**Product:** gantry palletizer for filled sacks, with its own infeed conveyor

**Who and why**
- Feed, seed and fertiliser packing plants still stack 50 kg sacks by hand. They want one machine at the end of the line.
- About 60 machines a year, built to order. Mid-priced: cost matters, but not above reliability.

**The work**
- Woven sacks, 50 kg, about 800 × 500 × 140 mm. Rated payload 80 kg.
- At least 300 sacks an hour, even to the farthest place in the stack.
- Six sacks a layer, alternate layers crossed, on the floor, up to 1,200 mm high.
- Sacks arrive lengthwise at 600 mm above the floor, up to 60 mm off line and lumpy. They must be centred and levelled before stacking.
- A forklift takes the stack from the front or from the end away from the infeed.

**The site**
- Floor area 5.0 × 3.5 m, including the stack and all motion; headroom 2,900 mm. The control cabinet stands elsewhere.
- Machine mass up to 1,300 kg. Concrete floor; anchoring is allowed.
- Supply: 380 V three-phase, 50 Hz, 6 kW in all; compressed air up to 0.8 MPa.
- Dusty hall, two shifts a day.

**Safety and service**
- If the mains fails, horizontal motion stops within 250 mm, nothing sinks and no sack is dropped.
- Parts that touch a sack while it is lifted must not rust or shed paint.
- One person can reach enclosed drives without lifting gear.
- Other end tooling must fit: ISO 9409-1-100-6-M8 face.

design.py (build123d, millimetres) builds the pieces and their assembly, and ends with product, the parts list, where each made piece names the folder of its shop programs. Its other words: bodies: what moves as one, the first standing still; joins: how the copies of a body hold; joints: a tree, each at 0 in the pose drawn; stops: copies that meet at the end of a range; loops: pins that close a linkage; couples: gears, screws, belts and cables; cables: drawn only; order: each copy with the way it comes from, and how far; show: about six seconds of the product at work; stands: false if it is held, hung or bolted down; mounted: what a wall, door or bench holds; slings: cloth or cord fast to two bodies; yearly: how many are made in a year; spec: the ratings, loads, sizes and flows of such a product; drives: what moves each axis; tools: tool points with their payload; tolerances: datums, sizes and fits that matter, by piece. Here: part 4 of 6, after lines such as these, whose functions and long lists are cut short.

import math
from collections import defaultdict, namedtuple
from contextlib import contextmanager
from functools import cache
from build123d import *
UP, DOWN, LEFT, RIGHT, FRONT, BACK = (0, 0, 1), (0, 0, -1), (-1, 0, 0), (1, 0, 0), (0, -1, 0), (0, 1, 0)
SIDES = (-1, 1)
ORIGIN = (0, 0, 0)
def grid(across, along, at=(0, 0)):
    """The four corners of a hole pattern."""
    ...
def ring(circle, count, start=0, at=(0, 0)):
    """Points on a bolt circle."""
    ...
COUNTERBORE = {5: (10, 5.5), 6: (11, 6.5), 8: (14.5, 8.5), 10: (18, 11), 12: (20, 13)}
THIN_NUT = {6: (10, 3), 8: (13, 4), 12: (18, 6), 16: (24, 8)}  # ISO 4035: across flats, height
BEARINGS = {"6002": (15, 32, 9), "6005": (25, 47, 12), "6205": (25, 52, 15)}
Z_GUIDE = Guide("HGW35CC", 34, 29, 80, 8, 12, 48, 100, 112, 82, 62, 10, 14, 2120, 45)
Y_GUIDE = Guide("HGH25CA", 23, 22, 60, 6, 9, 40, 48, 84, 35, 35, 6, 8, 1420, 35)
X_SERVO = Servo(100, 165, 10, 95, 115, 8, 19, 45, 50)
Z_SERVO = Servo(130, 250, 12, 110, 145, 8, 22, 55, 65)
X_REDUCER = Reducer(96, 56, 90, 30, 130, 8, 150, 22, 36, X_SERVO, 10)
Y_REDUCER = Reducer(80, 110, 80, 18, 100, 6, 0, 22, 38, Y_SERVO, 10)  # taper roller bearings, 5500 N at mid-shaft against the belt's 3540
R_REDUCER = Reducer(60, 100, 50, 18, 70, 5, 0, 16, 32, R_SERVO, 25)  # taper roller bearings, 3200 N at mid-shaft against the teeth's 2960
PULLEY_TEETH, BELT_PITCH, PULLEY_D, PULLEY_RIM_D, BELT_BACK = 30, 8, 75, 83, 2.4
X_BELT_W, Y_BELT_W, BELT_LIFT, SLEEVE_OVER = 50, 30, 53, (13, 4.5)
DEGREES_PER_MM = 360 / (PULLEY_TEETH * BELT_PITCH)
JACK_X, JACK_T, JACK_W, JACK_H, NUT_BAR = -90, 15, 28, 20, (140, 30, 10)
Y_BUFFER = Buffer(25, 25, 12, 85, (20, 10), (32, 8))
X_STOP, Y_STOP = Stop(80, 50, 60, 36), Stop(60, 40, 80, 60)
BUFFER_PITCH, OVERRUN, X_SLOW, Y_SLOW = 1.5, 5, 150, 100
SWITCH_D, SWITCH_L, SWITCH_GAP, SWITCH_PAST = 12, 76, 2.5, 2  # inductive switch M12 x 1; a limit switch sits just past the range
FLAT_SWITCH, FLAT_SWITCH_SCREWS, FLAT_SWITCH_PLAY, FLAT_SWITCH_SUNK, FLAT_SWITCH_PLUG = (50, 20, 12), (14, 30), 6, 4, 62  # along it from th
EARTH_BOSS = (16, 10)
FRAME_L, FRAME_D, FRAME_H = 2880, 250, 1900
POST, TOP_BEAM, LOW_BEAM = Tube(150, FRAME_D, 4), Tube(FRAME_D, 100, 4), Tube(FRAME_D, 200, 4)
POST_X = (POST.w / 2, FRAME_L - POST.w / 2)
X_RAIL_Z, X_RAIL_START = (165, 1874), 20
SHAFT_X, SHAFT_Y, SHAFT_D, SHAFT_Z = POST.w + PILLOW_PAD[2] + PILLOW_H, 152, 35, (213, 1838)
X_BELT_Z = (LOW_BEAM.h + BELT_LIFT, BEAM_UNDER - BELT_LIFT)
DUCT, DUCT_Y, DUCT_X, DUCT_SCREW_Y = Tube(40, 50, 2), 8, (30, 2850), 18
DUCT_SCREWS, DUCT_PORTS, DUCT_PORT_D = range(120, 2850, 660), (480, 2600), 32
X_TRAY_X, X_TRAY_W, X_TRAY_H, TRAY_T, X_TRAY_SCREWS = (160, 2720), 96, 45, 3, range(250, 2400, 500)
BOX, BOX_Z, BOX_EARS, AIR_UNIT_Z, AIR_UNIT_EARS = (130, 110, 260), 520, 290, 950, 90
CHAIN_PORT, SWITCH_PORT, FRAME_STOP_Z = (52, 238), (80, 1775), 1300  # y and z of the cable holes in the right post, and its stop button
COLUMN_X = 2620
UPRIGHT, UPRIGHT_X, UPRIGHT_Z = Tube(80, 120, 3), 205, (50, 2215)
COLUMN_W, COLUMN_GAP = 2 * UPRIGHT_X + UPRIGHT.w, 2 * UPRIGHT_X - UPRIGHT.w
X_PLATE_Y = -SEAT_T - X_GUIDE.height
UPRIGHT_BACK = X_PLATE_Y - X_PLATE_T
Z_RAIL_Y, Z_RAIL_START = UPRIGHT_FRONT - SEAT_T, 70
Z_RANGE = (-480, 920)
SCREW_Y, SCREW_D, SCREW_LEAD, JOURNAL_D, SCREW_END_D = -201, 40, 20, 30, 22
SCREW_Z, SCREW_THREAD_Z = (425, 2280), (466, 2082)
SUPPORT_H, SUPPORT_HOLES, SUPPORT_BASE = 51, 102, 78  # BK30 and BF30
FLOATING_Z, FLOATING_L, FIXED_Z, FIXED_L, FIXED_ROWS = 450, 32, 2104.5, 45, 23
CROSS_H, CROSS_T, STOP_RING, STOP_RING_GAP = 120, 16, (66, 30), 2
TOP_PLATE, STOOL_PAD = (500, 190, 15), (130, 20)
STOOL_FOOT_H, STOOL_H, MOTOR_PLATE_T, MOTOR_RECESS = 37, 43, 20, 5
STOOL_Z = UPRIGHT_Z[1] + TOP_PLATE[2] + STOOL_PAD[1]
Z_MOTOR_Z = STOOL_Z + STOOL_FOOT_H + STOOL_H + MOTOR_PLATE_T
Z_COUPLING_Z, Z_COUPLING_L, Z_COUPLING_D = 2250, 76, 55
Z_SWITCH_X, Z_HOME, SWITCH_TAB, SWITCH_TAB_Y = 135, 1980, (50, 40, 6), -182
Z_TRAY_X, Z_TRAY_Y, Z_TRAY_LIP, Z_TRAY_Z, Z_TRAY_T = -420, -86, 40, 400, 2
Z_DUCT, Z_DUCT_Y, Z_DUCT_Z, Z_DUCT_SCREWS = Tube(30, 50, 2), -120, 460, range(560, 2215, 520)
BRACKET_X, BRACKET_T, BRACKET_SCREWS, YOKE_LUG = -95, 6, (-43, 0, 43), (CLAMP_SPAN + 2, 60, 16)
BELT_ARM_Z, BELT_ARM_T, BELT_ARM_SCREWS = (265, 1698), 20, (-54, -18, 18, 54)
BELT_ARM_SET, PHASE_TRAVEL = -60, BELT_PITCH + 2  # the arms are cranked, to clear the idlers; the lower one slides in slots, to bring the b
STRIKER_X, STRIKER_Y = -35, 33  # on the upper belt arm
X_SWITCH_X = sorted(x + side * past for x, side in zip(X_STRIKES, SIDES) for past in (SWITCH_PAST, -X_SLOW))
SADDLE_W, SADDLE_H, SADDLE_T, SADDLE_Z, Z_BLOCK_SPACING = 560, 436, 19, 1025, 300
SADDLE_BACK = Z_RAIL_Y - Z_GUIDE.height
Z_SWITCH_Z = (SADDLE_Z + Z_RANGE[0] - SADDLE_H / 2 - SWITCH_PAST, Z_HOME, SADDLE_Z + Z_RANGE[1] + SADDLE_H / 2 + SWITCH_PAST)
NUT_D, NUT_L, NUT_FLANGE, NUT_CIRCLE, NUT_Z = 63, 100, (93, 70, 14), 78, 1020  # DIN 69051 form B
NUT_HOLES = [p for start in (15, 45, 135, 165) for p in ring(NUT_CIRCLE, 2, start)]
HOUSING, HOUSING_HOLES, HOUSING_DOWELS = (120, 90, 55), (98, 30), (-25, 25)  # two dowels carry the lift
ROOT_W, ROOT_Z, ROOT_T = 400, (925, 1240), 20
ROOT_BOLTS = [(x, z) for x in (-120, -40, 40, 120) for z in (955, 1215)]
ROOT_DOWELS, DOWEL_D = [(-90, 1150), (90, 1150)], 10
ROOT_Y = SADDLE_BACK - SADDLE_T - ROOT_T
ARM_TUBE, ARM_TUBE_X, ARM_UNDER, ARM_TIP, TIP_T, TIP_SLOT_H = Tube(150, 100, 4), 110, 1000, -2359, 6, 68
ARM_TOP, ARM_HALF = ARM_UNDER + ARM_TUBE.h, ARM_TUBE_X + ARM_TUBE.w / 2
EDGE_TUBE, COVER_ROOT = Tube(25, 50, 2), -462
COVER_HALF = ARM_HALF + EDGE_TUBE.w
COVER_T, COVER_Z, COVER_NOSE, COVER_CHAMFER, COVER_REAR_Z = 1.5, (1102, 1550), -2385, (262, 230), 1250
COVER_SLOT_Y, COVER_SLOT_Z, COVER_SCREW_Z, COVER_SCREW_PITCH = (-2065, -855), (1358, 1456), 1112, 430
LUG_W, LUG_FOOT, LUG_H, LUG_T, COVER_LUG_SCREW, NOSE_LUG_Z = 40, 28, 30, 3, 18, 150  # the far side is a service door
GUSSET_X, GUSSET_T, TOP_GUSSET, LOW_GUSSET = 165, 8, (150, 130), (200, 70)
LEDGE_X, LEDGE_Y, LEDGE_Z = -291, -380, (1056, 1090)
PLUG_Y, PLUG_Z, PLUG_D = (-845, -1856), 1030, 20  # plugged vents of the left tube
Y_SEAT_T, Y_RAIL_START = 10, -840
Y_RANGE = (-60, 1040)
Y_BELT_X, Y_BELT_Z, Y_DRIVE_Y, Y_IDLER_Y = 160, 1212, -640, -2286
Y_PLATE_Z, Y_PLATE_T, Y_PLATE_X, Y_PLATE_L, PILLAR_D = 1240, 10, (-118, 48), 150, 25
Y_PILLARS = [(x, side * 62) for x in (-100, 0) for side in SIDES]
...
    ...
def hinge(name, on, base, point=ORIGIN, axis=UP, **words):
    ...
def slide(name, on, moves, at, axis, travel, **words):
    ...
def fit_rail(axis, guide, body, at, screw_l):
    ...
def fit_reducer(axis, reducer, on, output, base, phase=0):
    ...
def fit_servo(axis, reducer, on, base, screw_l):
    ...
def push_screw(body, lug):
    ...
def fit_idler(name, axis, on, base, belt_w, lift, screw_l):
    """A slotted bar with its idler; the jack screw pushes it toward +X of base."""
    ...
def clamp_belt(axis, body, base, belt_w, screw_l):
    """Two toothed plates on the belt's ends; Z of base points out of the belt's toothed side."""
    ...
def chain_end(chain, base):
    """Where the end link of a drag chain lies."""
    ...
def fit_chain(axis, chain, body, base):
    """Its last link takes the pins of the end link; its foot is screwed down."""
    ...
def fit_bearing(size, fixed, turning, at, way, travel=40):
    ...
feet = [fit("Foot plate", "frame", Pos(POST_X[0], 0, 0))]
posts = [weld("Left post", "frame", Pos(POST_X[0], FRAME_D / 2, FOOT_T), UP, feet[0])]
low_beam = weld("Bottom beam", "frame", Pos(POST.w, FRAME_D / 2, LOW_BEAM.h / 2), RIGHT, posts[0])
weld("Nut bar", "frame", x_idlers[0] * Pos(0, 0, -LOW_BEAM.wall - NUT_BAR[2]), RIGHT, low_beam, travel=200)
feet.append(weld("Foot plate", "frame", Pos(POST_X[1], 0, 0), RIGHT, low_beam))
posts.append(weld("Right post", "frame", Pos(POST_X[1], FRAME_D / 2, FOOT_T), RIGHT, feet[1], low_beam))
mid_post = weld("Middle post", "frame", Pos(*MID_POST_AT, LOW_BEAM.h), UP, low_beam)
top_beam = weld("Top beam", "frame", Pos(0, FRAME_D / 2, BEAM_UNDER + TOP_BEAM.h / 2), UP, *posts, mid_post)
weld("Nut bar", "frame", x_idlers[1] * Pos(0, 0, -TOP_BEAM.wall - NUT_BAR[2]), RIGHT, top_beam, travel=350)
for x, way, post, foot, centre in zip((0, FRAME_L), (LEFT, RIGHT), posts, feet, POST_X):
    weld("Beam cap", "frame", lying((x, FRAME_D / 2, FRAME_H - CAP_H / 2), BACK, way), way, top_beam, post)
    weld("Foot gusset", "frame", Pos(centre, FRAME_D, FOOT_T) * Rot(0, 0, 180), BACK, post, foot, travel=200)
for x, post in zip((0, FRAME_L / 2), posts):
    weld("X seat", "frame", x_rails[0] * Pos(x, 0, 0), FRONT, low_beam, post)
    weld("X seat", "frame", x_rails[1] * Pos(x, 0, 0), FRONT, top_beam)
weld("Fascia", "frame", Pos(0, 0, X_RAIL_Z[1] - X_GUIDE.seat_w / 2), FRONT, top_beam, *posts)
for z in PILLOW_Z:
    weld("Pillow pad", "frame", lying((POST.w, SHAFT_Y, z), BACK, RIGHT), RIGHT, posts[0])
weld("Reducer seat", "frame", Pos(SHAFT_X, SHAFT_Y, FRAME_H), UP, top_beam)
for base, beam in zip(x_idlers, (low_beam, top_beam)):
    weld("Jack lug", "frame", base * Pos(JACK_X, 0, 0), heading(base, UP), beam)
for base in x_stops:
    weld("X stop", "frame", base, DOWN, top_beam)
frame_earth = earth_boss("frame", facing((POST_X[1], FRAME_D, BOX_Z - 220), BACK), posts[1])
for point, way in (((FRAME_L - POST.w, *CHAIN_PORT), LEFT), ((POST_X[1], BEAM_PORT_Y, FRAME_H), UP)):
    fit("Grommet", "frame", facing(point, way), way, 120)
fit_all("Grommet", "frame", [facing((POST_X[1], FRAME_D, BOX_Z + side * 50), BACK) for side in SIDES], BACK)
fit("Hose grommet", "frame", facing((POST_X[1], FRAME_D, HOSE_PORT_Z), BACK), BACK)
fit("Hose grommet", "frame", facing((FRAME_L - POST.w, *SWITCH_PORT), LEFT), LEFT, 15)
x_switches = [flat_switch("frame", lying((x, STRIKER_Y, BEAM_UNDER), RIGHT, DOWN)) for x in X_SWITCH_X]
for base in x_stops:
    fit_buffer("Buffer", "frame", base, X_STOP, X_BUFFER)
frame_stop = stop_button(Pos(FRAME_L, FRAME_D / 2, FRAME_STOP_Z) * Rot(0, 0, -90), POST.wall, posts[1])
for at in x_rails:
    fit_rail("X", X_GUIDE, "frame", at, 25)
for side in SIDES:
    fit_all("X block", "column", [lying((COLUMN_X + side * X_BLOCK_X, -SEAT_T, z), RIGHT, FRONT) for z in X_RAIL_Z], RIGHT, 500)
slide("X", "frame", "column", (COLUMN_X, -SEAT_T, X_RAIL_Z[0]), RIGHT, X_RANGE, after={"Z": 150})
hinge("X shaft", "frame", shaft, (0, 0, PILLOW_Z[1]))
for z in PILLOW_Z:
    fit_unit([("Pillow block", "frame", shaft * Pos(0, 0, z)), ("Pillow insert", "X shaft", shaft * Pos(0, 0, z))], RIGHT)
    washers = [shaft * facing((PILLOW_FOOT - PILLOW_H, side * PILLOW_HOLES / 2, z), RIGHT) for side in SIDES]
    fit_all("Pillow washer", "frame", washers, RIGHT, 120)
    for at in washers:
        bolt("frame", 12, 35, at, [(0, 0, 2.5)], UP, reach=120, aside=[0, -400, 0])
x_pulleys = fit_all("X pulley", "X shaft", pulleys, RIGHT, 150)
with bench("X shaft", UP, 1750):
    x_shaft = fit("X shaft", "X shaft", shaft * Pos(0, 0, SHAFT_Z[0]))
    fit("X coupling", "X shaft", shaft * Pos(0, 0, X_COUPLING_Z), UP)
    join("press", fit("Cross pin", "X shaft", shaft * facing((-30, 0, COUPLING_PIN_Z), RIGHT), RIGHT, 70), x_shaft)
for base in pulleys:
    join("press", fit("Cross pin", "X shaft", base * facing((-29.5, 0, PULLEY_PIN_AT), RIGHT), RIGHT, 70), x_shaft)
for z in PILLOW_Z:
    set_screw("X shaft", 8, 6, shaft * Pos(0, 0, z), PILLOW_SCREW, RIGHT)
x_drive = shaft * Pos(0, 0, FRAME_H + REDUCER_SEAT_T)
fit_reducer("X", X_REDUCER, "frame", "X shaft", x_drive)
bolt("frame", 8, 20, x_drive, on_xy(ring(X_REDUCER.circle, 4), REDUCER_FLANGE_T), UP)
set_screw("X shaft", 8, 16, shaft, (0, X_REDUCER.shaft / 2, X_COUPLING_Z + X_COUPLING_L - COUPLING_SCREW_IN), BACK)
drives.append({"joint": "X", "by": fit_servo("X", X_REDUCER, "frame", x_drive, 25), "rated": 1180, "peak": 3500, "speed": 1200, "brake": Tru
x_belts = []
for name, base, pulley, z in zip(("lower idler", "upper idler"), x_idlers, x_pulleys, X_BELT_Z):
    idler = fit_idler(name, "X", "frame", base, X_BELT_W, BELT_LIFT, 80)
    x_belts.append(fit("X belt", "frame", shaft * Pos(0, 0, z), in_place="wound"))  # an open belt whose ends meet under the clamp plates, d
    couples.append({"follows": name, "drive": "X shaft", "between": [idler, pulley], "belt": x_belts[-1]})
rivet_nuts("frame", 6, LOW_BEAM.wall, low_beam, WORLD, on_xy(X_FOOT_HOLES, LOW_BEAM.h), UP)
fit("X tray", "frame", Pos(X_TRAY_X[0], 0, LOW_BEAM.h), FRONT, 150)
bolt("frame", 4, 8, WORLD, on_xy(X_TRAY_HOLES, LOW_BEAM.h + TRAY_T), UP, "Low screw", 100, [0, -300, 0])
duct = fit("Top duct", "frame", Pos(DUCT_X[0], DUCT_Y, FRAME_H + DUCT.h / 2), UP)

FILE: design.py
bolt("frame", 4, 8, WORLD, [(x, DUCT_SCREW_Y, FRAME_H + DUCT.wall) for x in DUCT_SCREWS], UP, "Flanged screw")
fit_all("Duct grommet", "frame", [facing((x, DUCT_Y + DUCT.w / 2, FRAME_H + DUCT.h / 2), BACK) for x in DUCT_PORTS], BACK)
for x, way in zip(DUCT_X, (LEFT, RIGHT)):
    join("press", fit("Duct plug", "frame", lying((x, DUCT_Y, FRAME_H + DUCT.h / 2), BACK, way), way, 25), duct)
for piece, z, ears in (("Connector box", BOX_Z, BOX_HOLES), ("Air unit", AIR_UNIT_Z, AIR_UNIT_HOLES)):
    rivet_nuts("frame", 6, POST.wall, posts[1], Pos(POST_X[1], FRAME_D, z), on_xz(ears, 0), BACK)
    fit(piece, "frame", Pos(POST_X[1], FRAME_D, z), BACK)
    bolt("frame", 6, 16, Pos(POST_X[1], FRAME_D, z), on_xz(ears, 3), BACK)

# ---------------------------------------------------------------- column and Z axis
screw = COLUMN * Pos(0, SCREW_Y, 0)
spindle = screw * Rot(0, 0, -90)
supports = ((False, "Floating", FLOATING_Z, "Lower", DOWN), (True, "Fixed", FIXED_Z, "Upper", UP))

with bench("column", FRONT, 200):
    low_plate = fit("Lower carriage plate", "column", COLUMN * Pos(0, X_PLATE_Y, X_RAIL_Z[0]))
    uprights = [weld(f"{name} upright", "column", COLUMN * Pos(side * UPRIGHT_X, UPRIGHT_Y, UPRIGHT_Z[0]), FRONT, low_plate) for name, side in (("Left", -1), ("Right", 1))]
    weld("Upper carriage plate", "column", COLUMN * Pos(0, X_PLATE_Y, X_RAIL_Z[1]), BACK, *uprights)
    for _, _, z, name, _ in supports:
        weld(f"{name} cross plate", "column", screw * Pos(0, SUPPORT_H, z), FRONT, *uprights)
    weld("Yoke lug", "column", COLUMN * Pos(BRACKET_X, YOKE_SCREW_Y, YOKE_Z - YOKE_LUG[2]), BACK, uprights[0])
    top_plate = weld("Top plate", "column", screw * Pos(0, 0, UPRIGHT_Z[1]), UP, *uprights)
    weld("Stool pad", "column", screw * Pos(0, 0, STOOL_Z - STOOL_PAD[1]), UP, top_plate)
    z_rails = [COLUMN * lying((side * UPRIGHT_X, Z_RAIL_Y, Z_RAIL_START), UP, FRONT) for side in SIDES]
    for at, upright in zip(z_rails, uprights):
        weld("Z seat", "column", at, FRONT, upright)
    for z in Z_SWITCH_Z:
        weld("Switch tab", "column", COLUMN * Pos(Z_SWITCH_X, SWITCH_TAB_Y, z), FRONT, uprights[1])
    z_tray = weld("Z tray", "column", COLUMN * Pos(-COLUMN_W / 2, Z_TRAY_Y, Z_TRAY_Z), LEFT, uprights[0])
    column_earth = earth_boss("column", COLUMN * facing((-UPRIGHT_X, UPRIGHT_BACK, 440), BACK), uprights[0])
    rivet_nuts("column", 6, Z_TRAY_T, z_tray, COLUMN, on_xz(Z_FOOT_HOLES, Z_TRAY_Y - Z_TRAY_T), FRONT)
    rivet_nuts("column", 5, UPRIGHT.wall, uprights[0], COLUMN, [(-COLUMN_W / 2, Z_DUCT_Y, z) for z in Z_DUCT_SCREWS], LEFT)
    fit("Column duct", "column", COLUMN * Pos(-COLUMN_W / 2 - Z_DUCT.w / 2, Z_DUCT_Y, Z_DUCT_Z), FRONT, 150)
    bolt("column", 5, 12, COLUMN, [(-COLUMN_W / 2 - Z_DUCT.wall, Z_DUCT_Y, z) for z in Z_DUCT_SCREWS], LEFT, "Button screw", 60, [0, -200, 0])
    for at in z_rails:
        fit_rail("Z", Z_GUIDE, "column", at, 25)
    for level in (1, -1):
        fit_all("Z block", "arm", [COLUMN * lying((side * UPRIGHT_X, Z_RAIL_Y, SADDLE_Z + level * Z_BLOCK_SPACING / 2), UP, FRONT) for side in SIDES], DOWN, 1250)
    with bench("ball screw", path=[[0, 0, -80], [0, -200, 0]]):
        ball_screw, ball_nut = fit_unit([("Ball screw", "Z screw", spindle * Pos(0, 0, SCREW_Z[0])), ("Ball nut", "arm", screw * Pos(0, 0, NUT_Z))])
        housing = fit("Nut housing", "arm", screw * Pos(0, 0, NUT_Z), UP, 1300)
        for x in HOUSING_DOWELS:
            join("press", fit("Housing dowel", "arm", screw * facing((x, HOUSING_FACE + 12, HOUSING_Z), FRONT), FRONT), housing)
        bolt("arm", 8, 25, screw, on_xy(NUT_HOLES, NUT_Z - NUT_FLANGE[2]), DOWN)
        for z, way in ((SCREW_THREAD_Z[0] + STOP_RING_GAP, DOWN), (SCREW_THREAD_Z[1] - STOP_RING_GAP - STOP_RING[1], UP)):
            join("press", fit("Stop ring", "Z screw", screw * Pos(0, 0, z), way, 260), ball_screw)
        for _, name, z, _, way in supports:
            _, race = fit_unit([(f"{name} support", "column", screw * Pos(0, 0, z)), (f"{name} support race", "Z screw", screw * Pos(0, 0, z))], way, 220)
            join("press", race, ball_screw)  # a close push fit, held by the lock nut or a circlip
        fit("Screw lock nut", "Z screw", screw * Pos(0, 0, FIXED_Z + FIXED_L / 2), UP, 180)
    for fixed, _, z, _, _ in supports:
        bolt("column", 12, 80, screw * Pos(0, 0, z), on_xz(support_holes(fixed), SUPPORT_H - SUPPORT_BASE + COUNTERBORE[12][1]), FRONT)
    for z in Z_SWITCH_Z:
        switch("column", COLUMN, (Z_SWITCH_X, SADDLE_BACK + SWITCH_GAP, z), BACK, SWITCH_TAB_Y - SADDLE_BACK - SWITCH_GAP)
for z in X_RAIL_Z:
    bolt("column", 8, 25, COLUMN * Pos(0, UPRIGHT_BACK, z), on_xz(X_BLOCK_HOLES, 0), FRONT, reach=300)
bracket, x_clamps = COLUMN * Pos(BRACKET_X, 0, 0), []
for level, (name, way) in enumerate((("lower", UP), ("upper", DOWN))):
    with bench(f"{name} belt arm", path=[[150 * v for v in way], [0, 450, 0]]):
        belt_arm = fit("Belt arm", "column", bracket * Pos(0, X_PLATE_Y, BELT_ARM_Z[level]))
        weld("Belt plate", "column", bracket * Pos(BELT_ARM_SET, BELT_PLATE_Y, X_BELT_Z[level]) * Rot(0, 180 * level, 0), BACK, belt_arm)
        if level:
            weld("Striker", "column", bracket * Pos(STRIKER_X, STRIKER_Y, BELT_ARM_Z[level] + BELT_ARM_T / 2), UP, belt_arm, travel=150)
    fit_all("Belt arm washer", "column", [bracket * facing((x, UPRIGHT_BACK, BELT_ARM_Z[level]), FRONT) for x in BELT_ARM_SCREWS], FRONT, 300)
    bolt("column", 10, 35, bracket, [(x, UPRIGHT_BACK - 2, BELT_ARM_Z[level]) for x in BELT_ARM_SCREWS], FRONT, reach=300)
    x_clamps.append(clamp_belt("X", "column", bracket * lying((BELT_ARM_SET, SHAFT_Y - PULLEY_D / 2, X_BELT_Z[level]), RIGHT, BACK), X_BELT_W, 25))
x_links = lying((X_CHAIN_START, (X_TRAY_W - X_CHAIN.wide) / 2, X_CHAIN_Z), LEFT, BACK)
with bench("X chain end", path=[[0, 0, 50], [0, 450, 0]]):
    fit("X chain bracket", "column", bracket * Pos(0, 0, YOKE_Z))
    fit("X chain end", "column", chain_end(X_CHAIN, x_links), DOWN)
    bolt("column", 5, 10, bracket, on_xy(X_END_HOLES, YOKE_Z + BRACKET_T), UP)
bolt("column", 8, 20, bracket, [(x, YOKE_SCREW_Y, YOKE_Z + BRACKET_T) for x in BRACKET_SCREWS], UP)
x_chain = fit_chain("X", X_CHAIN, "frame", x_links)
couples.append({"follows": "X shaft", "drive": "X", "ratio": DEGREES_PER_MM, "between": [x_pulleys[0], x_clamps[0]], "belt": x_belts[0]})
slide("Z", "column", "arm", (COLUMN_X, SCREW_Y, NUT_Z), UP, Z_RANGE, after={"X": -700})
couples.append({"follows": hinge("Z screw", "column", screw, (0, 0, FIXED_Z)), "drive": "Z", "ratio": -360 / SCREW_LEAD, "between": [ball_screw, ball_nut], "unit": True})
coupling = spindle * Pos(0, 0, Z_COUPLING_Z)
fit("Z coupling", "Z screw", coupling, UP)
set_screw("Z screw", 8, 12, coupling, Z_COUPLING_SCREWS[0], LEFT)
fit("Stool foot", "column", screw * Pos(0, 0, STOOL_Z), UP, 100)
fit("Stool", "column", screw * Pos(0, 0, STOOL_Z + STOOL_FOOT_H), UP)
fit("Z motor plate", "column", screw * Pos(0, 0, Z_MOTOR_Z - MOTOR_PLATE_T), UP)
bolt("column", 8, 100, screw, on_xy(STOOL_HOLES, Z_MOTOR_Z - MOTOR_RECESS - COUNTERBORE[8][1]), UP)
z_drive = screw * Pos(0, 0, Z_MOTOR_Z)
z_motor = fit_unit([("Z motor", "column", z_drive), ("Z motor rotor", "Z screw", spindle * Pos(0, 0, Z_MOTOR_Z))], UP, 80)
bolt("column", 8, 25, z_drive, on_xy(ring(Z_SERVO.circle, 4, 45), Z_SERVO.flange), UP)
set_screw("Z screw", 8, 12, coupling, Z_COUPLING_SCREWS[1], LEFT)
drives.append({"joint": "Z", "by": z_motor, "rated": 4200, "peak": 10500, "speed": 500, "brake": True})  # the brake holds twice the arm with its rated load

# ---------------------------------------------------------------- saddle and arm
saddle = COLUMN * Pos(0, SADDLE_BACK, SADDLE_Z)
saddle_plate = fit("Saddle", "arm", saddle, FRONT)
bolt("arm", 10, 20, saddle, on_xz(Z_BLOCK_HOLES, COUNTERBORE[10][1] - SADDLE_T), FRONT)
bolt("arm", 10, 25, saddle, on_xz(HOUSING_SCREWS, COUNTERBORE[10][1] - SADDLE_T), FRONT)
for x, z in ROOT_DOWELS:
    join("press", fit("Root dowel", "arm", COLUMN * facing((x, SADDLE_BACK - 2, z), FRONT), FRONT), saddle_plate)
y_rails = [COLUMN * lying((side * ARM_TUBE_X, Y_RAIL_START, ARM_TOP + Y_SEAT_T), FRONT, UP) for side in SIDES]
y_drive, y_idler = COLUMN * Pos(Y_BELT_X, Y_DRIVE_Y, 0), COLUMN * lying((Y_BELT_X, Y_IDLER_Y, ARM_TOP), FRONT, UP)
y_stops = [COLUMN * lying((Y_STOP_X, HEAD_Y - end - side * (CARRIAGE[1] / 2 + buffer_reach(Y_BUFFER) + OVERRUN), ARM_TOP), (0, side, 0), UP) for end, side in zip(Y_RANGE, SIDES)]
with bench("arm", FRONT, 100):
    root = fit("Root plate", "arm", COLUMN * Pos(0, ROOT_Y + ROOT_T, ARM_UNDER))
    tubes = [weld(f"{name} arm tube", "arm", COLUMN * Pos(side * ARM_TUBE_X, ROOT_Y, ARM_TOP - ARM_TUBE.h / 2), FRONT, root) for name, side in (("Left", -1), ("Right", 1))]
    edges = []
    for side, tube, at in zip(SIDES, tubes, y_rails):
        weld("Upper gusset", "arm", COLUMN * Pos(side * GUSSET_X, ROOT_Y, ARM_TOP), FRONT, root, tube)
        weld("Lower gusset", "arm", COLUMN * Pos(side * GUSSET_X, ROOT_Y, ARM_UNDER) * Rot(0, 180, 0), FRONT, root, tube)
        edges.append(weld("Edge tube", "arm", COLUMN * Pos(side * (ARM_HALF + EDGE_TUBE.w / 2), EDGE_MID, ARM_TOP) * Rot(0, 0, 90 - 90 * side), (side, 0, 0), tube))
        weld("Y seat", "arm", at, UP, tube)
    weld("Arm nut bar", "arm", y_idler * Pos(0, 0, -ARM_TUBE.wall - NUT_BAR[2]), FRONT, tubes[1], travel=200)
    weld("Tip plate", "arm", COLUMN * Pos(0, ARM_TIP, ARM_UNDER), FRONT, *tubes, *edges)
    ledge = weld("Ledge", "arm", COLUMN * Pos(-COVER_HALF, LEDGE_Y, LEDGE_Z[1]), LEFT, edges[0])
    for x, y in Y_PILLARS:
        weld("Drive pillar", "arm", y_drive * Pos(x, y, ARM_TOP), UP, tubes[1])
    weld("Arm jack lug", "arm", y_idler * Pos(JACK_X, 0, 0), UP, tubes[1])
    for base in y_stops:
        weld("Y stop", "arm", base, UP, tubes[0])
    arm_earth = earth_boss("arm", COLUMN * facing((-ARM_HALF, LEDGE_Y - 20, PLUG_Z), LEFT), tubes[0])
    rivet_nuts("arm", 6, TRAY_T, ledge, COLUMN, on_xy(Y_FOOT_HOLES, LEDGE_Z[1]), UP)
    rivet_nuts("arm", 6, TRAY_T, ledge, COLUMN, [(LEDGE_X, y, Z_END_SCREW_Z) for y in Z_END_SCREWS], LEFT)
    for side, edge in zip(SIDES, edges):
        rivet_nuts("arm", 5, EDGE_TUBE.wall, edge, COLUMN, [(side * COVER_HALF, y, COVER_SCREW_Z) for y in COVER_SCREW_Y], (side, 0, 0))
for side, row in zip(SIDES, (ROOT_BOLTS[::2], ROOT_BOLTS[1::2])):
    bolt("arm", 12, 40, COLUMN, on_xz(row, ROOT_Y), FRONT, reach=120, aside=[0, 0, side * 200])

# ---------------------------------------------------------------- Y axis
for at in y_rails:
    fit_rail("Y", Y_GUIDE, "arm", at, 20)
for side in SIDES:
    y = HEAD_Y + side * Y_BLOCK_Y
    fit_all("Y block", "carriage", [COLUMN * lying((x * ARM_TUBE_X, y, ARM_TOP + Y_SEAT_T), FRONT, UP) for x in SIDES], None, path=[[0, Y_RAIL_START + 60 - y, 0], [0, 0, 200]])
slide("Y", "arm", "carriage", (COLUMN_X, HEAD_Y, CARRIAGE_Z), FRONT, Y_RANGE, after={"Z": 250})
for base in y_stops:
    fit_buffer("Y buffer", "arm", base, Y_STOP, Y_BUFFER)
y_switches = [flat_switch("arm", COLUMN * lying((Y_SWITCH_X, y, ARM_TOP), BACK, UP)) for y in Y_SWITCH_Y]
fit_all("Vent plug", "arm", [COLUMN * facing((-ARM_HALF, y, PLUG_Z), LEFT) for y in PLUG_Y], LEFT, 30)
y_reducer, y_pulley = (y_drive * Pos(0, 0, z) * Rot(0, 0, 180) for z in (Y_PLATE_Z + Y_PLATE_T, Y_BELT_Z))
hinge("Y pulley", "arm", y_pulley)
with bench("Y drive", UP, 150):
    fit("Y motor plate", "arm", y_drive * Pos(0, 0, Y_PLATE_Z))
    fit_reducer("Y", Y_REDUCER, "arm", "Y pulley", y_reducer)
    bolt("arm", 6, 20, y_reducer, on_xy(ring(Y_REDUCER.circle, 4, 45), -Y_PLATE_T), DOWN)
    y_wheel = fit("Y pulley", "Y pulley", y_pulley, DOWN)
    set_screw("Y pulley", 6, 12, y_pulley, Y_PULLEY_SCREW, LEFT)
bolt("arm", 8, 25, y_drive, on_xy(Y_PILLARS, Y_PLATE_Z + Y_PLATE_T), UP)
drives.append({"joint": "Y", "by": fit_servo("Y", Y_REDUCER, "arm", y_reducer, 20), "rated": 590, "peak": 1770, "speed": 1200, "brake": True})  # the brake alone stops full speed and load in 130
idler = fit_idler("Y idler", "Y", "arm", y_idler, Y_BELT_W, Y_BELT_Z - ARM_TOP, 70)

# ---------------------------------------------------------------- carriage and R axis
with bench("carriage", UP, 60):
    fit("Carriage", "carriage", HEAD * Pos(0, 0, CARRIAGE_Z))
    fit("Switch dog", "carriage", HEAD * Pos(Y_SWITCH_X, 0, CARRIAGE_Z), DOWN)
    bolt("carriage", 6, 25, HEAD, on_xy(DOG_HOLES, CARRIAGE_TOP - COUNTERBORE[6][1]), UP)
bolt("carriage", 6, 20, HEAD, on_xy(Y_BLOCK_HOLES, CARRIAGE_TOP - COUNTERBORE[6][1]), UP)
belt_block = HEAD * Pos(BELT_BLOCK_X, 0, CARRIAGE_TOP)
fit("Belt block", "carriage", belt_block, UP)
bolt("carriage", 8, 90, belt_block, [(0, y, BELT_BLOCK[2]) for y in BELT_BLOCK_SCREWS], UP)
y_belt = fit("Y belt", "arm", y_drive * lying((0, 0, Y_BELT_Z), FRONT, UP), in_place="wound")  # open, like the X belts
y_clamp = clamp_belt("Y", "carriage", HEAD * lying((Y_BELT_X - PULLEY_D / 2, 0, Y_BELT_Z), BACK, RIGHT), Y_BELT_W, 25)
couples.append({"follows": "Y pulley", "drive": "Y", "ratio": DEGREES_PER_MM, "between": [y_wheel, y_clamp], "belt": y_belt})
couples.append({"follows": "Y idler", "drive": "Y pulley", "between": [idler, y_wheel], "belt": y_belt})
slew = HEAD * Pos(0, 0, SLEW_TOP - SLEW[2])
fit_unit([("Slewing outer ring", "carriage", slew), ("Slewing inner ring", "gripper", slew)], UP)
bolt("carriage", 5, 20, HEAD, on_xy(ring(SLEW_CIRCLES[1], 8, 22.5), SLEW_TOP - COUNTERBORE[5][1]), UP)
turning_shaft = fit("Turning shaft", "gripper", HEAD * Pos(0, 0, SLEW_TOP), UP, 260)
wheel = fit("Gear wheel", "gripper", HEAD * Pos(0, 0, GEAR_Z), UP)
bolt("gripper", 5, 40, HEAD, on_xy(ring(SLEW_CIRCLES[0], 8), GEAR_Z + GEAR_W), UP)
joints.append({"name": "R", "type": "hinge", "on": "carriage", "moves": "gripper", "at": spot(HEAD, (0, 0, SLEW_TOP)), "axis": UP, "range": [-180, 180], "after": {"Z": 250}})
fit_all("Standoff", "carriage", [HEAD * Pos(x, y, CARRIAGE_TOP) for x, y in STANDOFF_HOLES], UP)
bridge, half_tooth = HEAD * Pos(0, GEAR_CENTRES, BRIDGE_Z), 180 / PINION_TEETH
r_reducer, r_pinion = bridge * Pos(0, 0, BRIDGE[2]) * Rot(0, 0, 180), HEAD * Pos(0, GEAR_CENTRES, GEAR_Z) * Rot(0, 0, 180 + half_tooth)
with bench("R drive", UP, 100):
    fit("Bridge", "carriage", bridge)
    fit_reducer("R", R_REDUCER, "carriage", hinge("R pinion", "carriage", r_pinion), r_reducer, half_tooth)
    bolt("carriage", 5, 20, r_reducer, on_xy(ring(R_REDUCER.circle, 4, 45), -BRIDGE[2]), DOWN)
    pinion = fit("Pinion", "R pinion", r_pinion, DOWN)
    set_screw("R pinion", 5, 6, r_pinion, (-R_REDUCER.shaft / 2, 0, PINION_SCREW_Z), LEFT)
    switch("carriage", HEAD, (*HOME_AT, GEAR_Z + GEAR_W + 2), UP, BRIDGE_Z - GEAR_Z - GEAR_W - 2)
bolt("carriage", 6, 70, bridge, on_xy(STANDOFFS, BRIDGE[2]), UP)
couples.append({"follows": "R pinion", "drive": "R", "ratio": -WHEEL_TEETH / PINION_TEETH, "between": [pinion, wheel]})
drives.append({"joint": "R", "by": fit_servo("R", R_REDUCER, "carriage", r_reducer, 16), "rated": 110, "peak": 200, "speed": 180, "brake": True})  # 100:1; the drive limits the peak, and the brake alone stops a sack's corner in 170
mast = HEAD * Pos(-CARRIAGE[0] / 2, 0, CARRIAGE_Z)
fit("Chain mast", "carriage", mast * Pos(0, MAST_Y, 0), LEFT)
bolt("carriage", 8, 25, mast, on_yz(MAST_HOLES, -MAST_T), LEFT)
join("press", fit("Shaft dowel", "gripper", HEAD * Pos(*R_DOWEL, R_SHAFT_END - 10), DOWN), turning_shaft)
flange = fit("Tool flange", "gripper", HEAD * Pos(0, 0, FLANGE_Z), DOWN)
bolt("gripper", 6, 25, HEAD, on_xy(ring(R_SHAFT_CIRCLE, 6), FLANGE_Z + FLANGE_BORE[1] + COUNTERBORE[6][1]), DOWN)
join("press", fit("Flange dowel", "gripper", HEAD * Pos(*FLANGE_DOWEL, FLANGE_Z - 10), DOWN), flange)

# ---------------------------------------------------------------- gripper: its two ends are alike, half a turn apart
gripper_ends = {"front": HEAD, "rear": HEAD * Rot(0, 0, 180)}
jaw_frames = {name: end * Pos(0, -PIVOT_Y, PIVOT_Z) * Rot(-JAW_OPEN, 0, 0) for name, end in gripper_ends.items()}
shaft_frames = {name: jaw * Rot(LEVER_LEAN, 0, 0) * lying(ORIGIN, UP, LEFT) for name, jaw in jaw_frames.items()}
ram_frames = {name: end * lying((-LEVER_X, RAM_PIVOT[0], PIVOT_Z + RAM_PIVOT[1]), (0, -lever_pin(JAW_OPEN)[0], lever_pin(JAW_OPEN)[1]), LEFT) for name, end in gripper_ends.items()}
press = HEAD * Pos(PRESS_X, 0, DECK_UNDER)
with bench("gripper", DOWN, 100):
    cheeks, outer_rings = [fit("Cheek", "gripper", HEAD * Pos(-CHEEK_X, 0, PIVOT_Z))], []
    for name, jaw in jaw_frames.items():
        body, axle = f"{name} jaw", shaft_frames[name]
        hinge(body, "gripper", jaw, axis=RIGHT, range=[0, JAW_OPEN])
        with bench(body, RIGHT, 120):
            jaw_shaft = fit("Jaw shaft", body, axle)
            arms = [weld("Jaw arm", body, jaw * Pos(x, 0, 0), heading(jaw, (math.copysign(1, x), 0, 0)), jaw_shaft, travel=160) for x in JAW_ARM_X]
            plate = weld("Jaw plate", body, jaw * Pos(0, -JAW_FACE, -sum(JAW_PLATE_Z) / 2), heading(jaw, FRONT), *arms)
            for x in TINE_X:
                weld("Tine", body, jaw * Pos(x, -TINE_OUT, -TINE_TOP), heading(jaw, DOWN), plate, travel=150)
            for z, way in ((CHEEK_X, UP), (-CHEEK_X - BEARINGS["6005"][2], DOWN)):
                inner, outer = fit_bearing("6005", body, "gripper", axle * Pos(0, 0, z), heading(axle, way), 80)
                join("press", inner, jaw_shaft)
                outer_rings.append(outer)
    cheeks.append(fit("Cheek", "gripper", gripper_ends["rear"] * Pos(-CHEEK_X, 0, PIVOT_Z), RIGHT, 100))
    join("press", cheeks[0], outer_rings[0], outer_rings[3])
    join("press", cheeks[1], outer_rings[1], outer_rings[2])
    fit("Gripper deck", "gripper", HEAD * Pos(0, 0, DECK_UNDER), UP)
    bolt("gripper", 8, 30, HEAD, on_xy(CHEEK_HOLES, DECK_TOP), UP)
    for name, ram in ram_frames.items():
        body, axle, outward = f"{name} jaw", shaft_frames[name] * Pos(0, 0, LEVER_FROM), heading(ram, UP)
        fit("Lever", body, axle, outward)
        fit("Lever washer", body, axle * Pos(0, 0, LEVER_T), outward)
        bolt(body, 8, 20, axle, [(0, 0, LEVER_T + 3)], UP)
        with bench(f"{name} cylinder", UP, 120):
            cylinder = fit_unit([("Jaw cylinder", hinge(f"{name} barrel", "gripper", ram, range=[-10, 10]), ram), ("Jaw piston", f"{name} rod", ram)])
            fit("Pivot sleeve", "gripper", ram * Pos(0, 0, -RAM_EYE / 2 - RAM_COLLAR), heading(ram, DOWN))
        fit("Pivot washer", "gripper", ram * Pos(0, 0, RAM_EYE / 2 + 0.4), outward)
        bolt("gripper", 10, 80, ram, [(0, 0, RAM_EYE / 2 + 2.4)], UP)
        fit("Clevis pin", f"{name} rod", ram * Pos(RAM_L, 0, RAM_CLEVIS / 2), outward)
        fit("Pin clip", f"{name} rod", ram * Pos(RAM_L, 0, -RAM_CLEVIS / 2 - 1.5), heading(ram, LEFT), 16)
        slide(f"{name} grip", f"{name} barrel", f"{name} rod", spot(ram), heading(ram, RIGHT), (0, RAM_STROKE))
        loops.append({"between": [f"{name} rod", body], "at": spot(ram, (RAM_L, 0, 0)), "axis": outward})
        drives.append({"joint": f"{name} grip", "by": cylinder, "rated": 1750, "peak": 2400, "speed": 250})
    drives.append({"joint": "press", "by": fit_unit([("Press cylinder", "gripper", press), ("Press piston", "press plate", press)], DOWN), "rated": 750, "peak": 1000, "speed": 250})
    bolt("gripper", 8, 20, press, on_xy(grid(*PRESS_HOLES), DECK[2] - COUNTERBORE[8][1]), UP)
    fit("Valve island", "gripper", HEAD * Pos(VALVES_X, 0, DECK_UNDER), DOWN)
    bolt("gripper", 6, 35, HEAD, on_xy(VALVE_HOLES, DECK_UNDER - 22), DOWN)
bolt("gripper", 8, 30, HEAD, on_xy(FLANGE_HOLES, DECK_UNDER), DOWN)
pad = -PRESS_BODY[2] - PRESS_HEAD - PRESS_PLATE[2]
fit("Press plate", "press plate", press * Pos(0, 0, pad), DOWN)
bolt("press plate", 8, 16, press, on_xy(grid(*PRESS_HOLES), pad), DOWN, "Stainless screw")
slide("press", "gripper", "press plate", spot(press), DOWN, (0, PRESS_STROKE))

# ---------------------------------------------------------------- cover and drag chains
cover, door = (COLUMN * Pos(x, COVER_ROOT, COVER_Z[0]) for x in (0, COVER_HALF))
with bench("cover", UP, 500):
    cover_top = fit("Cover top", "arm", cover)
    weld("Slotted cover side", "arm", cover * Pos(-COVER_HALF - COVER_T, 0, 0), LEFT, cover_top)
    for lug, hole in zip(COVER_LUGS, DOOR_HOLES):
        rivet_nuts("arm", 5, LUG_T, weld("Cover lug", "arm", door * lug, RIGHT, cover_top), door, [hole], RIGHT)
with bench("door", RIGHT, 60):
    fit("Cover door", "arm", door)
    fit_all("Handle", "arm", [door * lying((COVER_T, y, z), UP, RIGHT) for y, z in HANDLES], RIGHT)
    bolt("arm", 6, 8, door, on_yz(HANDLE_HOLES, 0), LEFT, "Button screw")
bolt("arm", 5, 12, door * Pos(COVER_T, 0, 0), DOOR_HOLES, RIGHT, "Button screw")
for side in SIDES:
    bolt("arm", 5, 12, COLUMN, [(side * (COVER_HALF + COVER_T), y, COVER_SCREW_Z) for y in COVER_SCREW_Y], (side, 0, 0), "Button screw")
chain_arm = HEAD * Pos(CHAIN_ARM_X, MAST_Y, CHAIN_ARM_Z)
fit("Chain arm", "carriage", chain_arm, LEFT)
y_links = COLUMN * lying((Y_CHAIN_X, Y_CHAIN_START, Y_CHAIN_Z), FRONT, LEFT)
with bench("Y chain end", LEFT):
    fit("Y chain bracket", "carriage", chain_arm)
    fit("Y chain end", "carriage", chain_end(Y_CHAIN, y_links), LEFT)
    bolt("carriage", 5, 8, chain_arm, on_yz(Y_END_HOLES, 0), RIGHT, "Button screw")
bolt("carriage", 6, 55, chain_arm, on_yz(CHAIN_ARM_HOLES, -Y_BRACKET_T), LEFT)
y_chain = fit_chain("Y", Y_CHAIN, "arm", y_links)
z_links, z_bracket = COLUMN * lying((Z_CHAIN_X - Z_CHAIN.wide, Z_CHAIN_Y, Z_CHAIN_START), UP, RIGHT), COLUMN * Pos(LEDGE_X, Z_END_SCREWS[0], Z_END_SCREW_Z)

with bench("Z chain end", LEFT):
    fit("Z chain bracket", "arm", z_bracket)
    fit("Z chain end", "arm", chain_end(Z_CHAIN, z_links), LEFT)
    bolt("arm", 5, 8, z_bracket, on_yz(Z_END_HOLES, 0), RIGHT, "Button screw")
bolt("arm", 6, 16, COLUMN, [(LEDGE_X - Z_BRACKET_T, y, Z_END_SCREW_Z) for y in Z_END_SCREWS], LEFT, "Button screw")
z_chain = fit_chain("Z", Z_CHAIN, "column", z_links)

# ---------------------------------------------------------------- conveyor
nose = Pos(DRUM_AT[0], HEAD_Y, DRUM_AT[1]) * Rot(0, -DRUM_SLOPE, 0) * lying(ORIGIN, RIGHT, FRONT)
tail = nose * Pos(DRUM_SPAN, 0, 0)
gearmotor = lying((ROLLER_X[-1], GEARMOTOR_Y, ROLLER_Z - GEARMOTOR_DROP), RIGHT, FRONT)
with bench("conveyor", FRONT, 1200):
    bed = [fit("Near side", "frame", Pos(BED_X[0], BED_Y[0], 0))]
    weld("Hanger strip", "frame", Pos(STRIP_X[0], BED_Y[0], STRIP_Z), BACK, bed[0])
    end = weld("End plate", "frame", Pos(BED_X[0], BED_MID, BED_Z[0]), BACK, bed[0])
    infeed = weld("Infeed plate", "frame", Pos(BED_X[1], BED_MID, INFEED_Z), BACK, bed[0])
    bed.append(weld("Notched side", "frame", Pos(BED_X[0], BED_Y[1] + BED_T, 0), BACK, end, infeed))
    caps, gallows = [], []
    for x in LEG_X:
        legs = [weld("Leg", "frame", Pos(x, y - side * LEG.h / 2, LEG_Z), DOWN, plate, travel=450) for y, side, plate in zip(BED_Y, SIDES, bed)]
        for y, side, leg in zip(BED_Y, SIDES, legs):
            caps.append(Pos(x, y - side * LEG.h / 2, 0))
            weld("Leg cap", "frame", caps[-1] * Pos(0, 0, LEG_Z - LEG_CAP_T), DOWN, leg)
        weld("Tie", "frame", Pos(x, BED_MID, TIE_Z), DOWN, *legs, travel=200)
    weld("Gearmotor plate", "frame", Pos(spot(gearmotor)), LEFT, legs[0])
    for y, side, plate in zip(BED_Y, SIDES, bed):
        outside = y + side * BED_T
        weld("Sill", "frame", Pos(BED_X[0], outside + side * SILL.w / 2, BED_SKIRT + SILL.h / 2), (0, side, 0), plate)
        gallows.append(weld("Gallows post", "frame", Pos(GALLOWS_X, outside + side * MAST_TUBE.h / 2, BED_Z[0]) * Rot(0, 0, 90 + 90 * side), (0, side, 0), plate))
    gallows_bar, swing_lugs = weld("Gallows bar", "frame", Pos(GALLOWS_X, BED_MID, GALLOWS_BAR_Z), UP, *gallows), []
    for side in SIDES:
        pad = weld("Drum pad", "frame", Pos(DRUM_PIVOT[0], HEAD_Y - side * (DRUM_AXLE_L + DRUM_ARM_T) / 2, DRUM_PIVOT[1]), DOWN, gallows_bar)
        for x, lift in zip(DRUM_STOPS, (0, PRESS_LIFT)):
            swing_lugs.append(tail * Rot(0, 0, -lift) * lying((x, -DRUM_ARM_W / 2 - DRUM_LUG_GAP, side * DRUM_AXLE_L / 2), BACK, (0, 0, -side)))
            weld("Drum lug", "frame", swing_lugs[-1], heading(swing_lugs[-1], UP), pad)
    weld("Far guide bracket", "frame", Pos(GUIDE_X[0], BED_Y[1] + BED_T, 0) * Rot(0, 0, 180), BACK, bed[1])
    bed_earth = earth_boss("frame", facing((FRAME_L + 128, BED_Y[1], BED_Z[0] + 40), FRONT), bed[1])
    rivet_nuts("frame", 6, END_T, infeed, WORLD, on_xy(GUIDE_PIVOTS, INFEED_Z), UP)
    for at in caps:
        with bench(f"foot {len(feet)}", DOWN, 100):
            feet.append(fit("Levelling foot", "frame", at))
            fit("Foot nut", "frame", at * Pos(0, 0, LEG_Z - LEG_CAP_T - THIN_NUT[16][1]), UP, 90)
    sprocket = gearmotor * Pos(0, 0, GEARMOTOR_Y - SPROCKET_ROWS[1])
    with bench("gearmotor", BACK, 100):
        motor = fit_unit([("Gearmotor", "frame", gearmotor), ("Gearmotor shaft", hinge("conveyor", "frame", gearmotor), gearmotor)])
        driver = fit("Motor sprocket", "conveyor", sprocket, FRONT)
        set_screw("conveyor", 6, 12, sprocket, MOTOR_SPROCKET_SCREW, LEFT)
    corners = grid(GEARMOTOR_HOLES, GEARMOTOR_HOLES)
    bolt("frame", 8, 30, gearmotor, on_xy(corners, -10), DOWN, reach=360, aside=[0, 0, -400])
    fit_all("Gearmotor nut", "frame", [gearmotor * Pos(*at, GEARMOTOR_PLATE[2]) for at in corners], None, path=[[0, -20, 0], [0, 0, -400]])
    drives.append({"joint": "conveyor", "by": motor, "rated": 23, "peak": 45, "speed": 840})
    heads = []
    for k, x in enumerate(ROLLER_X, 1):
        body, roller = f"roller {k}", Pos(x, 0, ROLLER_Z)
        hinge(body, "frame", roller, (0, BED_MID, 0), FRONT)
        fit("Roller hanger", "frame", roller * Pos(0, BED_Y[0] - BED_T, 0), FRONT)
        with bench(body, UP, 100):
            axle = fit("Roller axle", "frame", roller * facing((0, BED_Y[1], 0), FRONT))
            rings = [fit_bearing("6002", "frame", body, roller * facing((0, y - side * (AXLE_SEAT_IN + BEARINGS["6002"][2]), 0), (0, side, 0)), (0, side, 0)) for y, side in zip(BED_Y, SIDES)]
            heads.append(fit("Sprocket head", body, roller * lying((0, ROLLER_Y[0], 0), RIGHT, FRONT), FRONT, 100))
            tube = fit("Roller tube", body, roller * lying((0, ROLLER_Y[0], 0), RIGHT, BACK), BACK, 820)
            cap = fit("Roller cap", body, roller * lying((0, ROLLER_Y[1], 0), RIGHT, BACK), BACK)
            for y, side, plug in zip(ROLLER_Y, SIDES, (heads[-1], cap)):
                join("press", fit("Spring pin", body, roller * facing((ROLLER_D / 2 - 0.2, y - side * ROLLER_PIN_IN, 0), LEFT), RIGHT, 20), tube, plug)
            join("press", axle, rings[0][0], rings[1][0])
            join("press", heads[-1], rings[0][1], tube)
            join("press", cap, rings[1][1], tube)
    hanger_screws = [(x + dx, HANGER_FACE, ROLLER_Z + dz) for x in ROLLER_X for dx, dz in HANGER_HOLES]
    bolt("frame", 6, 16, WORLD, [p for p in hanger_screws if abs(p[0] - GUIDE_X[0]) > GUIDE_FOOT[0] / 2], FRONT, "Blackened screw")
    bolt("frame", 8, 20, WORLD, [(x, HANGER_FACE, ROLLER_Z) for x in ROLLER_X], FRONT, "Button screw")
    bolt("frame", 8, 16, WORLD, [(x, BED_Y[1] + BED_T, ROLLER_Z) for x in ROLLER_X], BACK, "Button screw")
    chain = fit("Drive chain", "frame", sprocket * Rot(0, 0, 90), in_place="wound")  # each chain is closed by its connecting link
    couples.append({"follows": f"roller {ROLLERS}", "drive": "conveyor", "between": [heads[-1], driver], "belt": chain})
    for k in range(ROLLERS - 1, 0, -1):
        chain = fit("Roller chain", "frame", lying((ROLLER_X[k - 1], SPROCKET_ROWS[(ROLLERS - 1 - k) % 2], ROLLER_Z), RIGHT, FRONT), in_place="wound")
        couples.append({"follows": f"roller {k}", "drive": f"roller {k + 1}", "between": [heads[k - 1], heads[k]], "belt": chain})
    guard, comb = Pos(0, BED_Y[0], 0), Pos(0, BED_Y[0] + GUARD_W, 0)
    with bench("chain guard", UP, 250):
        strip = fit("Chain guard", "frame", guard)
        weld("Guard front", "frame", guard, FRONT, strip)
        rivet_nuts("frame", 6, GUARD_T, weld("Guard comb", "frame", comb, BACK, strip), comb, on_xz(GUARD_SCREWS, 0), FRONT)
    fit_all("Guard spacer", "frame", [guard * facing(p, BACK) for p in on_xz(GUARD_SCREWS, 0)], DOWN, 100)
    bolt("frame", 6, 65, guard, on_xz(GUARD_SCREWS, -BED_T), FRONT)
    side_guides = [lying((x, y, INFEED_Z), (GUIDE_X[0] - x, HEAD_Y + side * GUIDE_THROAT - y, 0), UP) for (x, y), side in zip(GUIDE_PIVOTS, SIDES)]
    for at, side in zip(side_guides, SIDES):
        fit("Side guide", "frame", at, (0, -side, 0), 80)
    near_bracket = Pos(GUIDE_X[0], HANGER_FACE, 0)
    fit("Near guide bracket", "frame", near_bracket, FRONT, 300)
    bolt("frame", 6, 20, near_bracket, on_xz(GUIDE_FOOT_HOLES, -GUIDE_BRACKET[1]), FRONT)
    for at in side_guides:
        bolt("frame", 6, 45, at, [(0, 0, SIDE_GUIDE[1])], UP)
        bolt("frame", 6, 16, at, [(GUIDE_SPAN, 0, SIDE_GUIDE[1] + GUIDE_BRACKET[1])], UP)
    for x in STALK_X:
        fit("Photocell stalk", "frame", Pos(x, BED_Y[0] - BED_T, STALK_Z), FRONT)
        bolt("frame", 6, 16, WORLD, [(x, BED_Y[0] - BED_T - STALK[2], STALK_Z + z) for z in STALK_HOLES], FRONT, "Button screw")
        eye = facing((x + EYE_ASIDE, BED_Y[0] - 2, EYE_Z), FRONT)
        fit("Photocell", "frame", eye, FRONT, 30)
        fit("Switch nut", "frame", eye * Pos(0, 0, BED_T + STALK[2] - 2), FRONT, 90)
    hinge("press arm", "frame", tail, axis=DOWN, range=[0, PRESS_LIFT])
    with bench("pressing unit", LEFT, 300):
        with bench("drum"):
            axle, drum = fit("Drum axle", "frame", tail), None
            for end in (tail, tail * Rot(180, 0, 0)):
                inner, outer = fit_bearing("6205", "frame", "drum", end * Pos(0, 0, DRUM_SHOULDER), heading(end, UP), 100)
                lid = fit("Drum disc", "drum", end * Pos(0, 0, DRUM_L / 2 - DISC_LIP), heading(end, UP), 110)
                drum = drum or fit("Drum tube", "drum", tail, heading(end, DOWN), 820)
                join("press", inner, axle)
                join("press", lid, outer, drum)
        drum_arms = []
        for side in SIDES:
            outward, lug = heading(nose, (0, 0, side)), nose * lying((DRUM_SHAFT_D / 2 + DRUM_LUG_GAP, 0, side * DRUM_ARM_Y), LEFT, (0, 0, -side))
            outside = facing((0, 0, side * (DRUM_ARM_Y + DRUM_ARM_T)), (0, 0, side))
            with bench(f"drum arm {len(drum_arms) + 1}", outward, 60):
                drum_arms.append(fit("Drum arm", "press arm", nose * Pos(0, 0, side * (DRUM_ARM_Y + DRUM_ARM_T / 2))))
                weld("Drum lug", "press arm", lug, heading(lug, UP), drum_arms[-1])
                fit("Drum bush", "press arm", tail * outside, outward)
            if side < 0:
                shell, stator = fit_unit([("Drum motor", hinge("press belt", "press arm", nose), nose), ("Drum motor shaft", "press arm", nose)], FRONT, 100)
                belt = fit("Pressing belt", "press arm", nose, in_place="wound")  # it goes on slack, before the second arm
            fit("Drum washer", "press arm", nose * outside, outward)
            bolt("press arm", 12, 25, nose * outside, [(0, 0, 4)], UP)
            push_screw("press arm", lug)
    for side in SIDES:
        bolt("frame", 12, 25, tail, [(0, 0, side * (DRUM_AXLE_L / 2 + DRUM_ARM_T))], (0, 0, side))
    swing_screws = [push_screw("frame", lug) for lug in swing_lugs]
    stops += [{"joint": "press arm", "at": lift, "between": [drum_arms[0], screw]} for lift, screw in zip((0, PRESS_LIFT), swing_screws)]
    couples.append({"follows": hinge("drum", "frame", tail), "drive": "press belt", "between": [drum, shell], "belt": belt})
    drives.append({"joint": "press belt", "by": [stator, shell], "rated": 45, "peak": 90, "speed": 290})
gallows_stops = [stop_button(Pos(GALLOWS_X, y + side * (BED_T + MAST_TUBE.h), GALLOWS_STOP_Z) * Rot(0, 0, 90 - 90 * side), MAST_TUBE.wall, post) for y, side, post in zip(BED_Y, SIDES, gallows)]

# ---------------------------------------------------------------- the stack that it builds: two crossed layers of six sacks
layers = [[Pos(*STACK_AT, layer * SACK[2]) * Rot(0, 0, 90 * layer) * Pos(i * SACK[0] / 2, k * SACK[1], 0) for i in SIDES for k in (-1, 0, 1)] for layer in (0, 1)]
lower_sacks = [fit("Sack", "frame", at, UP, 300) for at in layers[0]]
for at in layers[1]:
    under = [name for name, below in zip(lower_sacks, layers[0]) if (at.position - below.position).length < 450]
    join("rests", fit("Sack", "frame", at, UP, 300), *under)


# ================================================================ cables and hoses, mostly
def stations(body, bend, *corners, across=RIGHT, base=WORLD):
    """Point, heading and crosswise direction at both ends and on each side of every rounded corner."""
    points = [(base * Pos(corner)).position for corner in corners]
    ways = [(b - a).normalized() for a, b in zip(points, points[1:])]
    side = (Vector(across) - ways[0] * ways[0].dot(Vector(across)) + ways[0].cross(Vector(1, 2, 3)) * 1e-6).normalized()
    found = [(body, points[0], ways[0], side)]
    for point, before, after in zip(points[1:], ways, ways[1:]):
        angle = before.get_angle(after)
        reach = bend * math.tan(math.radians(angle) / 2)
        found.append((body, point - before * reach, before, side))
        side = side.rotate(Axis(ORIGIN, before.cross(after)), angle)
        found.append((body, point + after * reach, after, side))
    return found + [(body, points[-1], ways[-1], side)]


def through_chain(axis, chain, fixed, moving):
    """Stations along a drag chain: its first straight stays, the rest goes with the moving end."""
    base, runs = places[f"{axis} chain"][0] * Pos(0, 0, chain.wide / 2), chain_path(chain).order_edges()
    marks = [(fixed, runs[0], 0), (moving, runs[0], 1), (moving, runs[1], 0.5), *[(moving, run, 1) for run in runs[1:]]]
    return [(body, Vector(spot(base, run @ t)), Vector(heading(base, run % t)), Vector(heading(base, UP))) for body, run, t in marks]


def lane(way, u, v):
    """One cable's place in a bundle."""
    return [(body, point + side * u + along.cross(side) * v, along, side) for body, point, along, side in way]


def lead(way, body, bend, *corners, base=WORLD):
    """Carries a cable on from its last station."""
    _, point, along, _ = way[-1]
    return way + stations(body, bend, point, point + along * (1.5 * bend), *[spot(base, corner) for corner in corners])[1:]


def cable(d, way, finish="black rubber"):
    return {"d": d, "finish": finish, "through": [[body, [round(v, 1) for v in point], [round(v, 3) + 0.0 for v in along]] for body, point, along, _ in way]}


BEND, LEAD_D, EARTH_D, BUTTON_D, ENCODER_D, MOTOR_D, HOSE_D, BRANCH_D = 50, 4, 4.5, 5, 6, 7, 10, 6
BOX_Y, BOX_LOW, BOX_HIGH = FRAME_D + BOX[1] - 2, BOX_Z - 50, BOX_Z + 50
BEHIND_COLUMN, Z_CHAIN_AT = (-40, 340), (COLUMN_X + Z_CHAIN_X - Z_CHAIN.wide / 2, Z_CHAIN_Y)
Y_CHAIN_MID, ROOT_GAP_Y = COLUMN_X + Y_CHAIN_X - Y_CHAIN.wide / 2, -320
box = places["Connector box"][0]
x_way, z_way, y_way = through_chain("X", X_CHAIN, "frame", "column"), through_chain("Z", Z_CHAIN, "column", "arm"), through_chain("Y", Y_CHAIN, "arm", "carriage")
from_box = stations("frame", BEND, (POST_X[1], BOX_Y, BOX_LOW), (POST_X[1], CHAIN_PORT[0], BOX_LOW), (POST_X[1], *CHAIN_PORT), (X_TRAY_X[1] - 20, *CHAIN_PORT), across=DOWN)
past_column = stations("column", BEND, x_way[-1][1], x_way[-1][1] + Vector(138, 0, 0), (COLUMN_X + 60, *BEHIND_COLUMN), (COLUMN_X - 260, *BEHIND_COLUMN), across=BACK)[1:-1]
to_column = from_box + x_way + past_column
z_end = z_way[-1][1]
to_arm = to_column + stations("column", BEND, (COLUMN_X - 220, *BEHIND_COLUMN), (COLUMN_X - 260, *BEHIND_COLUMN), (*Z_CHAIN_AT, BEHIND_COLUMN[1]), (*Z_CHAIN_AT, Z_TRAY_Z), across=DOWN)[1:-1] + z_way
round_root = stations("arm", BEND, z_end, (z_end.X, z_end.Y, ARM_UNDER - 10), (Y_CHAIN_MID, ROOT_GAP_Y, ARM_UNDER - 10), (Y_CHAIN_MID, ROOT_GAP_Y, y_way[0][1].Z), y_way[0][1])[1:-1]
bore = [("carriage", Vector(spot(chain_arm, (x, 0, 0))), Vector(RIGHT), Vector(BACK)) for x in (0, CHAIN_ARM_L + MAST_T)]
to_head = to_arm + round_root + y_way + [("carriage", Vector(spot(chain_arm, (-42, -40, 14))), Vector(BACK), Vector(LEFT))] + bore
SHAFT_TOP, ISLAND_Z = GEAR_Z + GEAR_W, DECK_UNDER - 40


def to_plug(way, body, d, motor, servo, plug, *corners):
    """Ends a cable in the power plug (0) or the encoder plug (1) of a motor."""
    ends = [spot(motor, (plug_x(servo) + x, 0, plug_z(servo)[plug])) for x in (5 * d + 14 * plug, 0)]
    return cable(d, lead(way, body, 3.2 * d, *corners, *ends))


def down_shaft(way, d, y):
    over = lead(way, "carriage", 3.2 * d, (-70, y, CHAIN_ARM_Z - 20), (0, y, CHAIN_ARM_Z - 60), (0, y, SHAFT_TOP + 60), base=HEAD)
    return cable(d, over + stations("gripper", 3.2 * d, (0, y, FLANGE_Z), (0, y, ISLAND_Z), (VALVES_X + VALVES[0] / 2, y, ISLAND_Z), base=HEAD))


def up_post(d, x, y, *corners):
    """From the box up the right post to the height of the first corner, and on through the corners."""
    return cable(d, stations("frame", 3.2 * d, (POST_X[1] + x, BOX_Y, BOX_HIGH + y), (POST_X[1] + x, BEAM_PORT_Y + y, BOX_HIGH + y), (POST_X[1] + x, BEAM_PORT_Y + y, corners[0][2]), *corners))


def to_x_motor(d, plug):
    z, motor = FRAME_H + DUCT.h / 2 + 12 * plug - 6, x_drive * Pos(0, 0, X_REDUCER.length)
    port = spot(motor, (plug_x(X_SERVO), 0, plug_z(X_SERVO)[plug]))
    turns = [(DUCT_PORTS[1], BEAM_PORT_Y, z + 14), (DUCT_PORTS[1], DUCT_Y - 6, z), (DUCT_PORTS[0], DUCT_Y - 6, z), (DUCT_PORTS[0], SHAFT_Y - 40, z)]
    return up_post(d, 12 * plug - 6, -10, *turns, (port[0] + 70 + 14 * plug, SHAFT_Y, port[2]), port)

def from_floor(d, k, *corners):
    """From the side of the box down to the floor and along it to the conveyor."""
    x, (start, y, z) = FRAME_L + 80 + 12 * k, spot(box, SIDE_GLANDS[k])
    return stations("frame", 3.6 * d, (start + BOX_GLAND[1], y, z), (x, y, z), (x, y, d / 2), (x, BED_Y[1] - 100 - 14 * k, d / 2), *corners)


def to_plug_end(switch, aside):
    """The last corners of a lead that comes from a lane beside its flat switch."""
    return [spot(switch, (FLAT_SWITCH_PLUG + x, y, FLAT_SWITCH[2] / 2)) for x, y in ((40, aside), (12, 0), (0, 0))]


def to_x_switch(k, switch):
    y, z = SWITCH_PORT[0] + 2.5 - 5 * (k // 2), SWITCH_PORT[1] + 2.5 - 5 * (k % 2)
    lane_y, lane_z, end = SWITCH_PORT[0] - 5 * k, spot(switch)[2] - FLAT_SWITCH[2] / 2, X_SWITCH_X[k] + FLAT_SWITCH_PLUG
    corners = (POST_X[1] - 45, y, z), (FRAME_L - POST.w - 25, y, z), (X_TRAY_X[1] - 65, lane_y, lane_z), (end + 14, lane_y, lane_z), (end + 14, STRIKER_Y, lane_z), (end, STRIKER_Y, lane_z)
    return up_post(LEAD_D, 5 * (k % 2) - 8, 10 + 5 * (k // 2), *corners)


def to_y_switch(k, switch):
    aside = 28 - 4 * k
    x, way = COLUMN_X + Y_SWITCH_X + aside, lane(to_arm + round_root[:4], 7 * k - 10.5, -15)
    over = [(*tuple(way[-1][1])[:2], Y_PLATE_Z + 50), (x, ROOT_GAP_Y - 40, Y_PLATE_Z + 50), (x, COVER_ROOT + 40, ARM_TOP + 40), (x, COVER_ROOT - 40, ARM_TOP + LEAD_D / 2), (x, Y_RAIL_START, ARM_TOP + LEAD_D / 2)]
    return cable(LEAD_D, lead(way, "arm", 13, *over, *to_plug_end(switch, -aside)))


def to_air_unit(gland, *corners):
    return cable(LEAD_D, stations("frame", 20, *[spot(box * Pos(0, 0, BOX_GLAND[1] + z), gland) for z in (0, 75)], *[spot(places["Air unit"][0], corner) for corner in corners]))


def to_earth(boss, *heights):
    """The last corners of a protective conductor, which comes to its screw from below or above."""
    x, y, z = spot(boss, (0, 0, EARTH_BOSS[1] + EARTH_D / 2))
    return [(x, y, z + height) for height in heights]
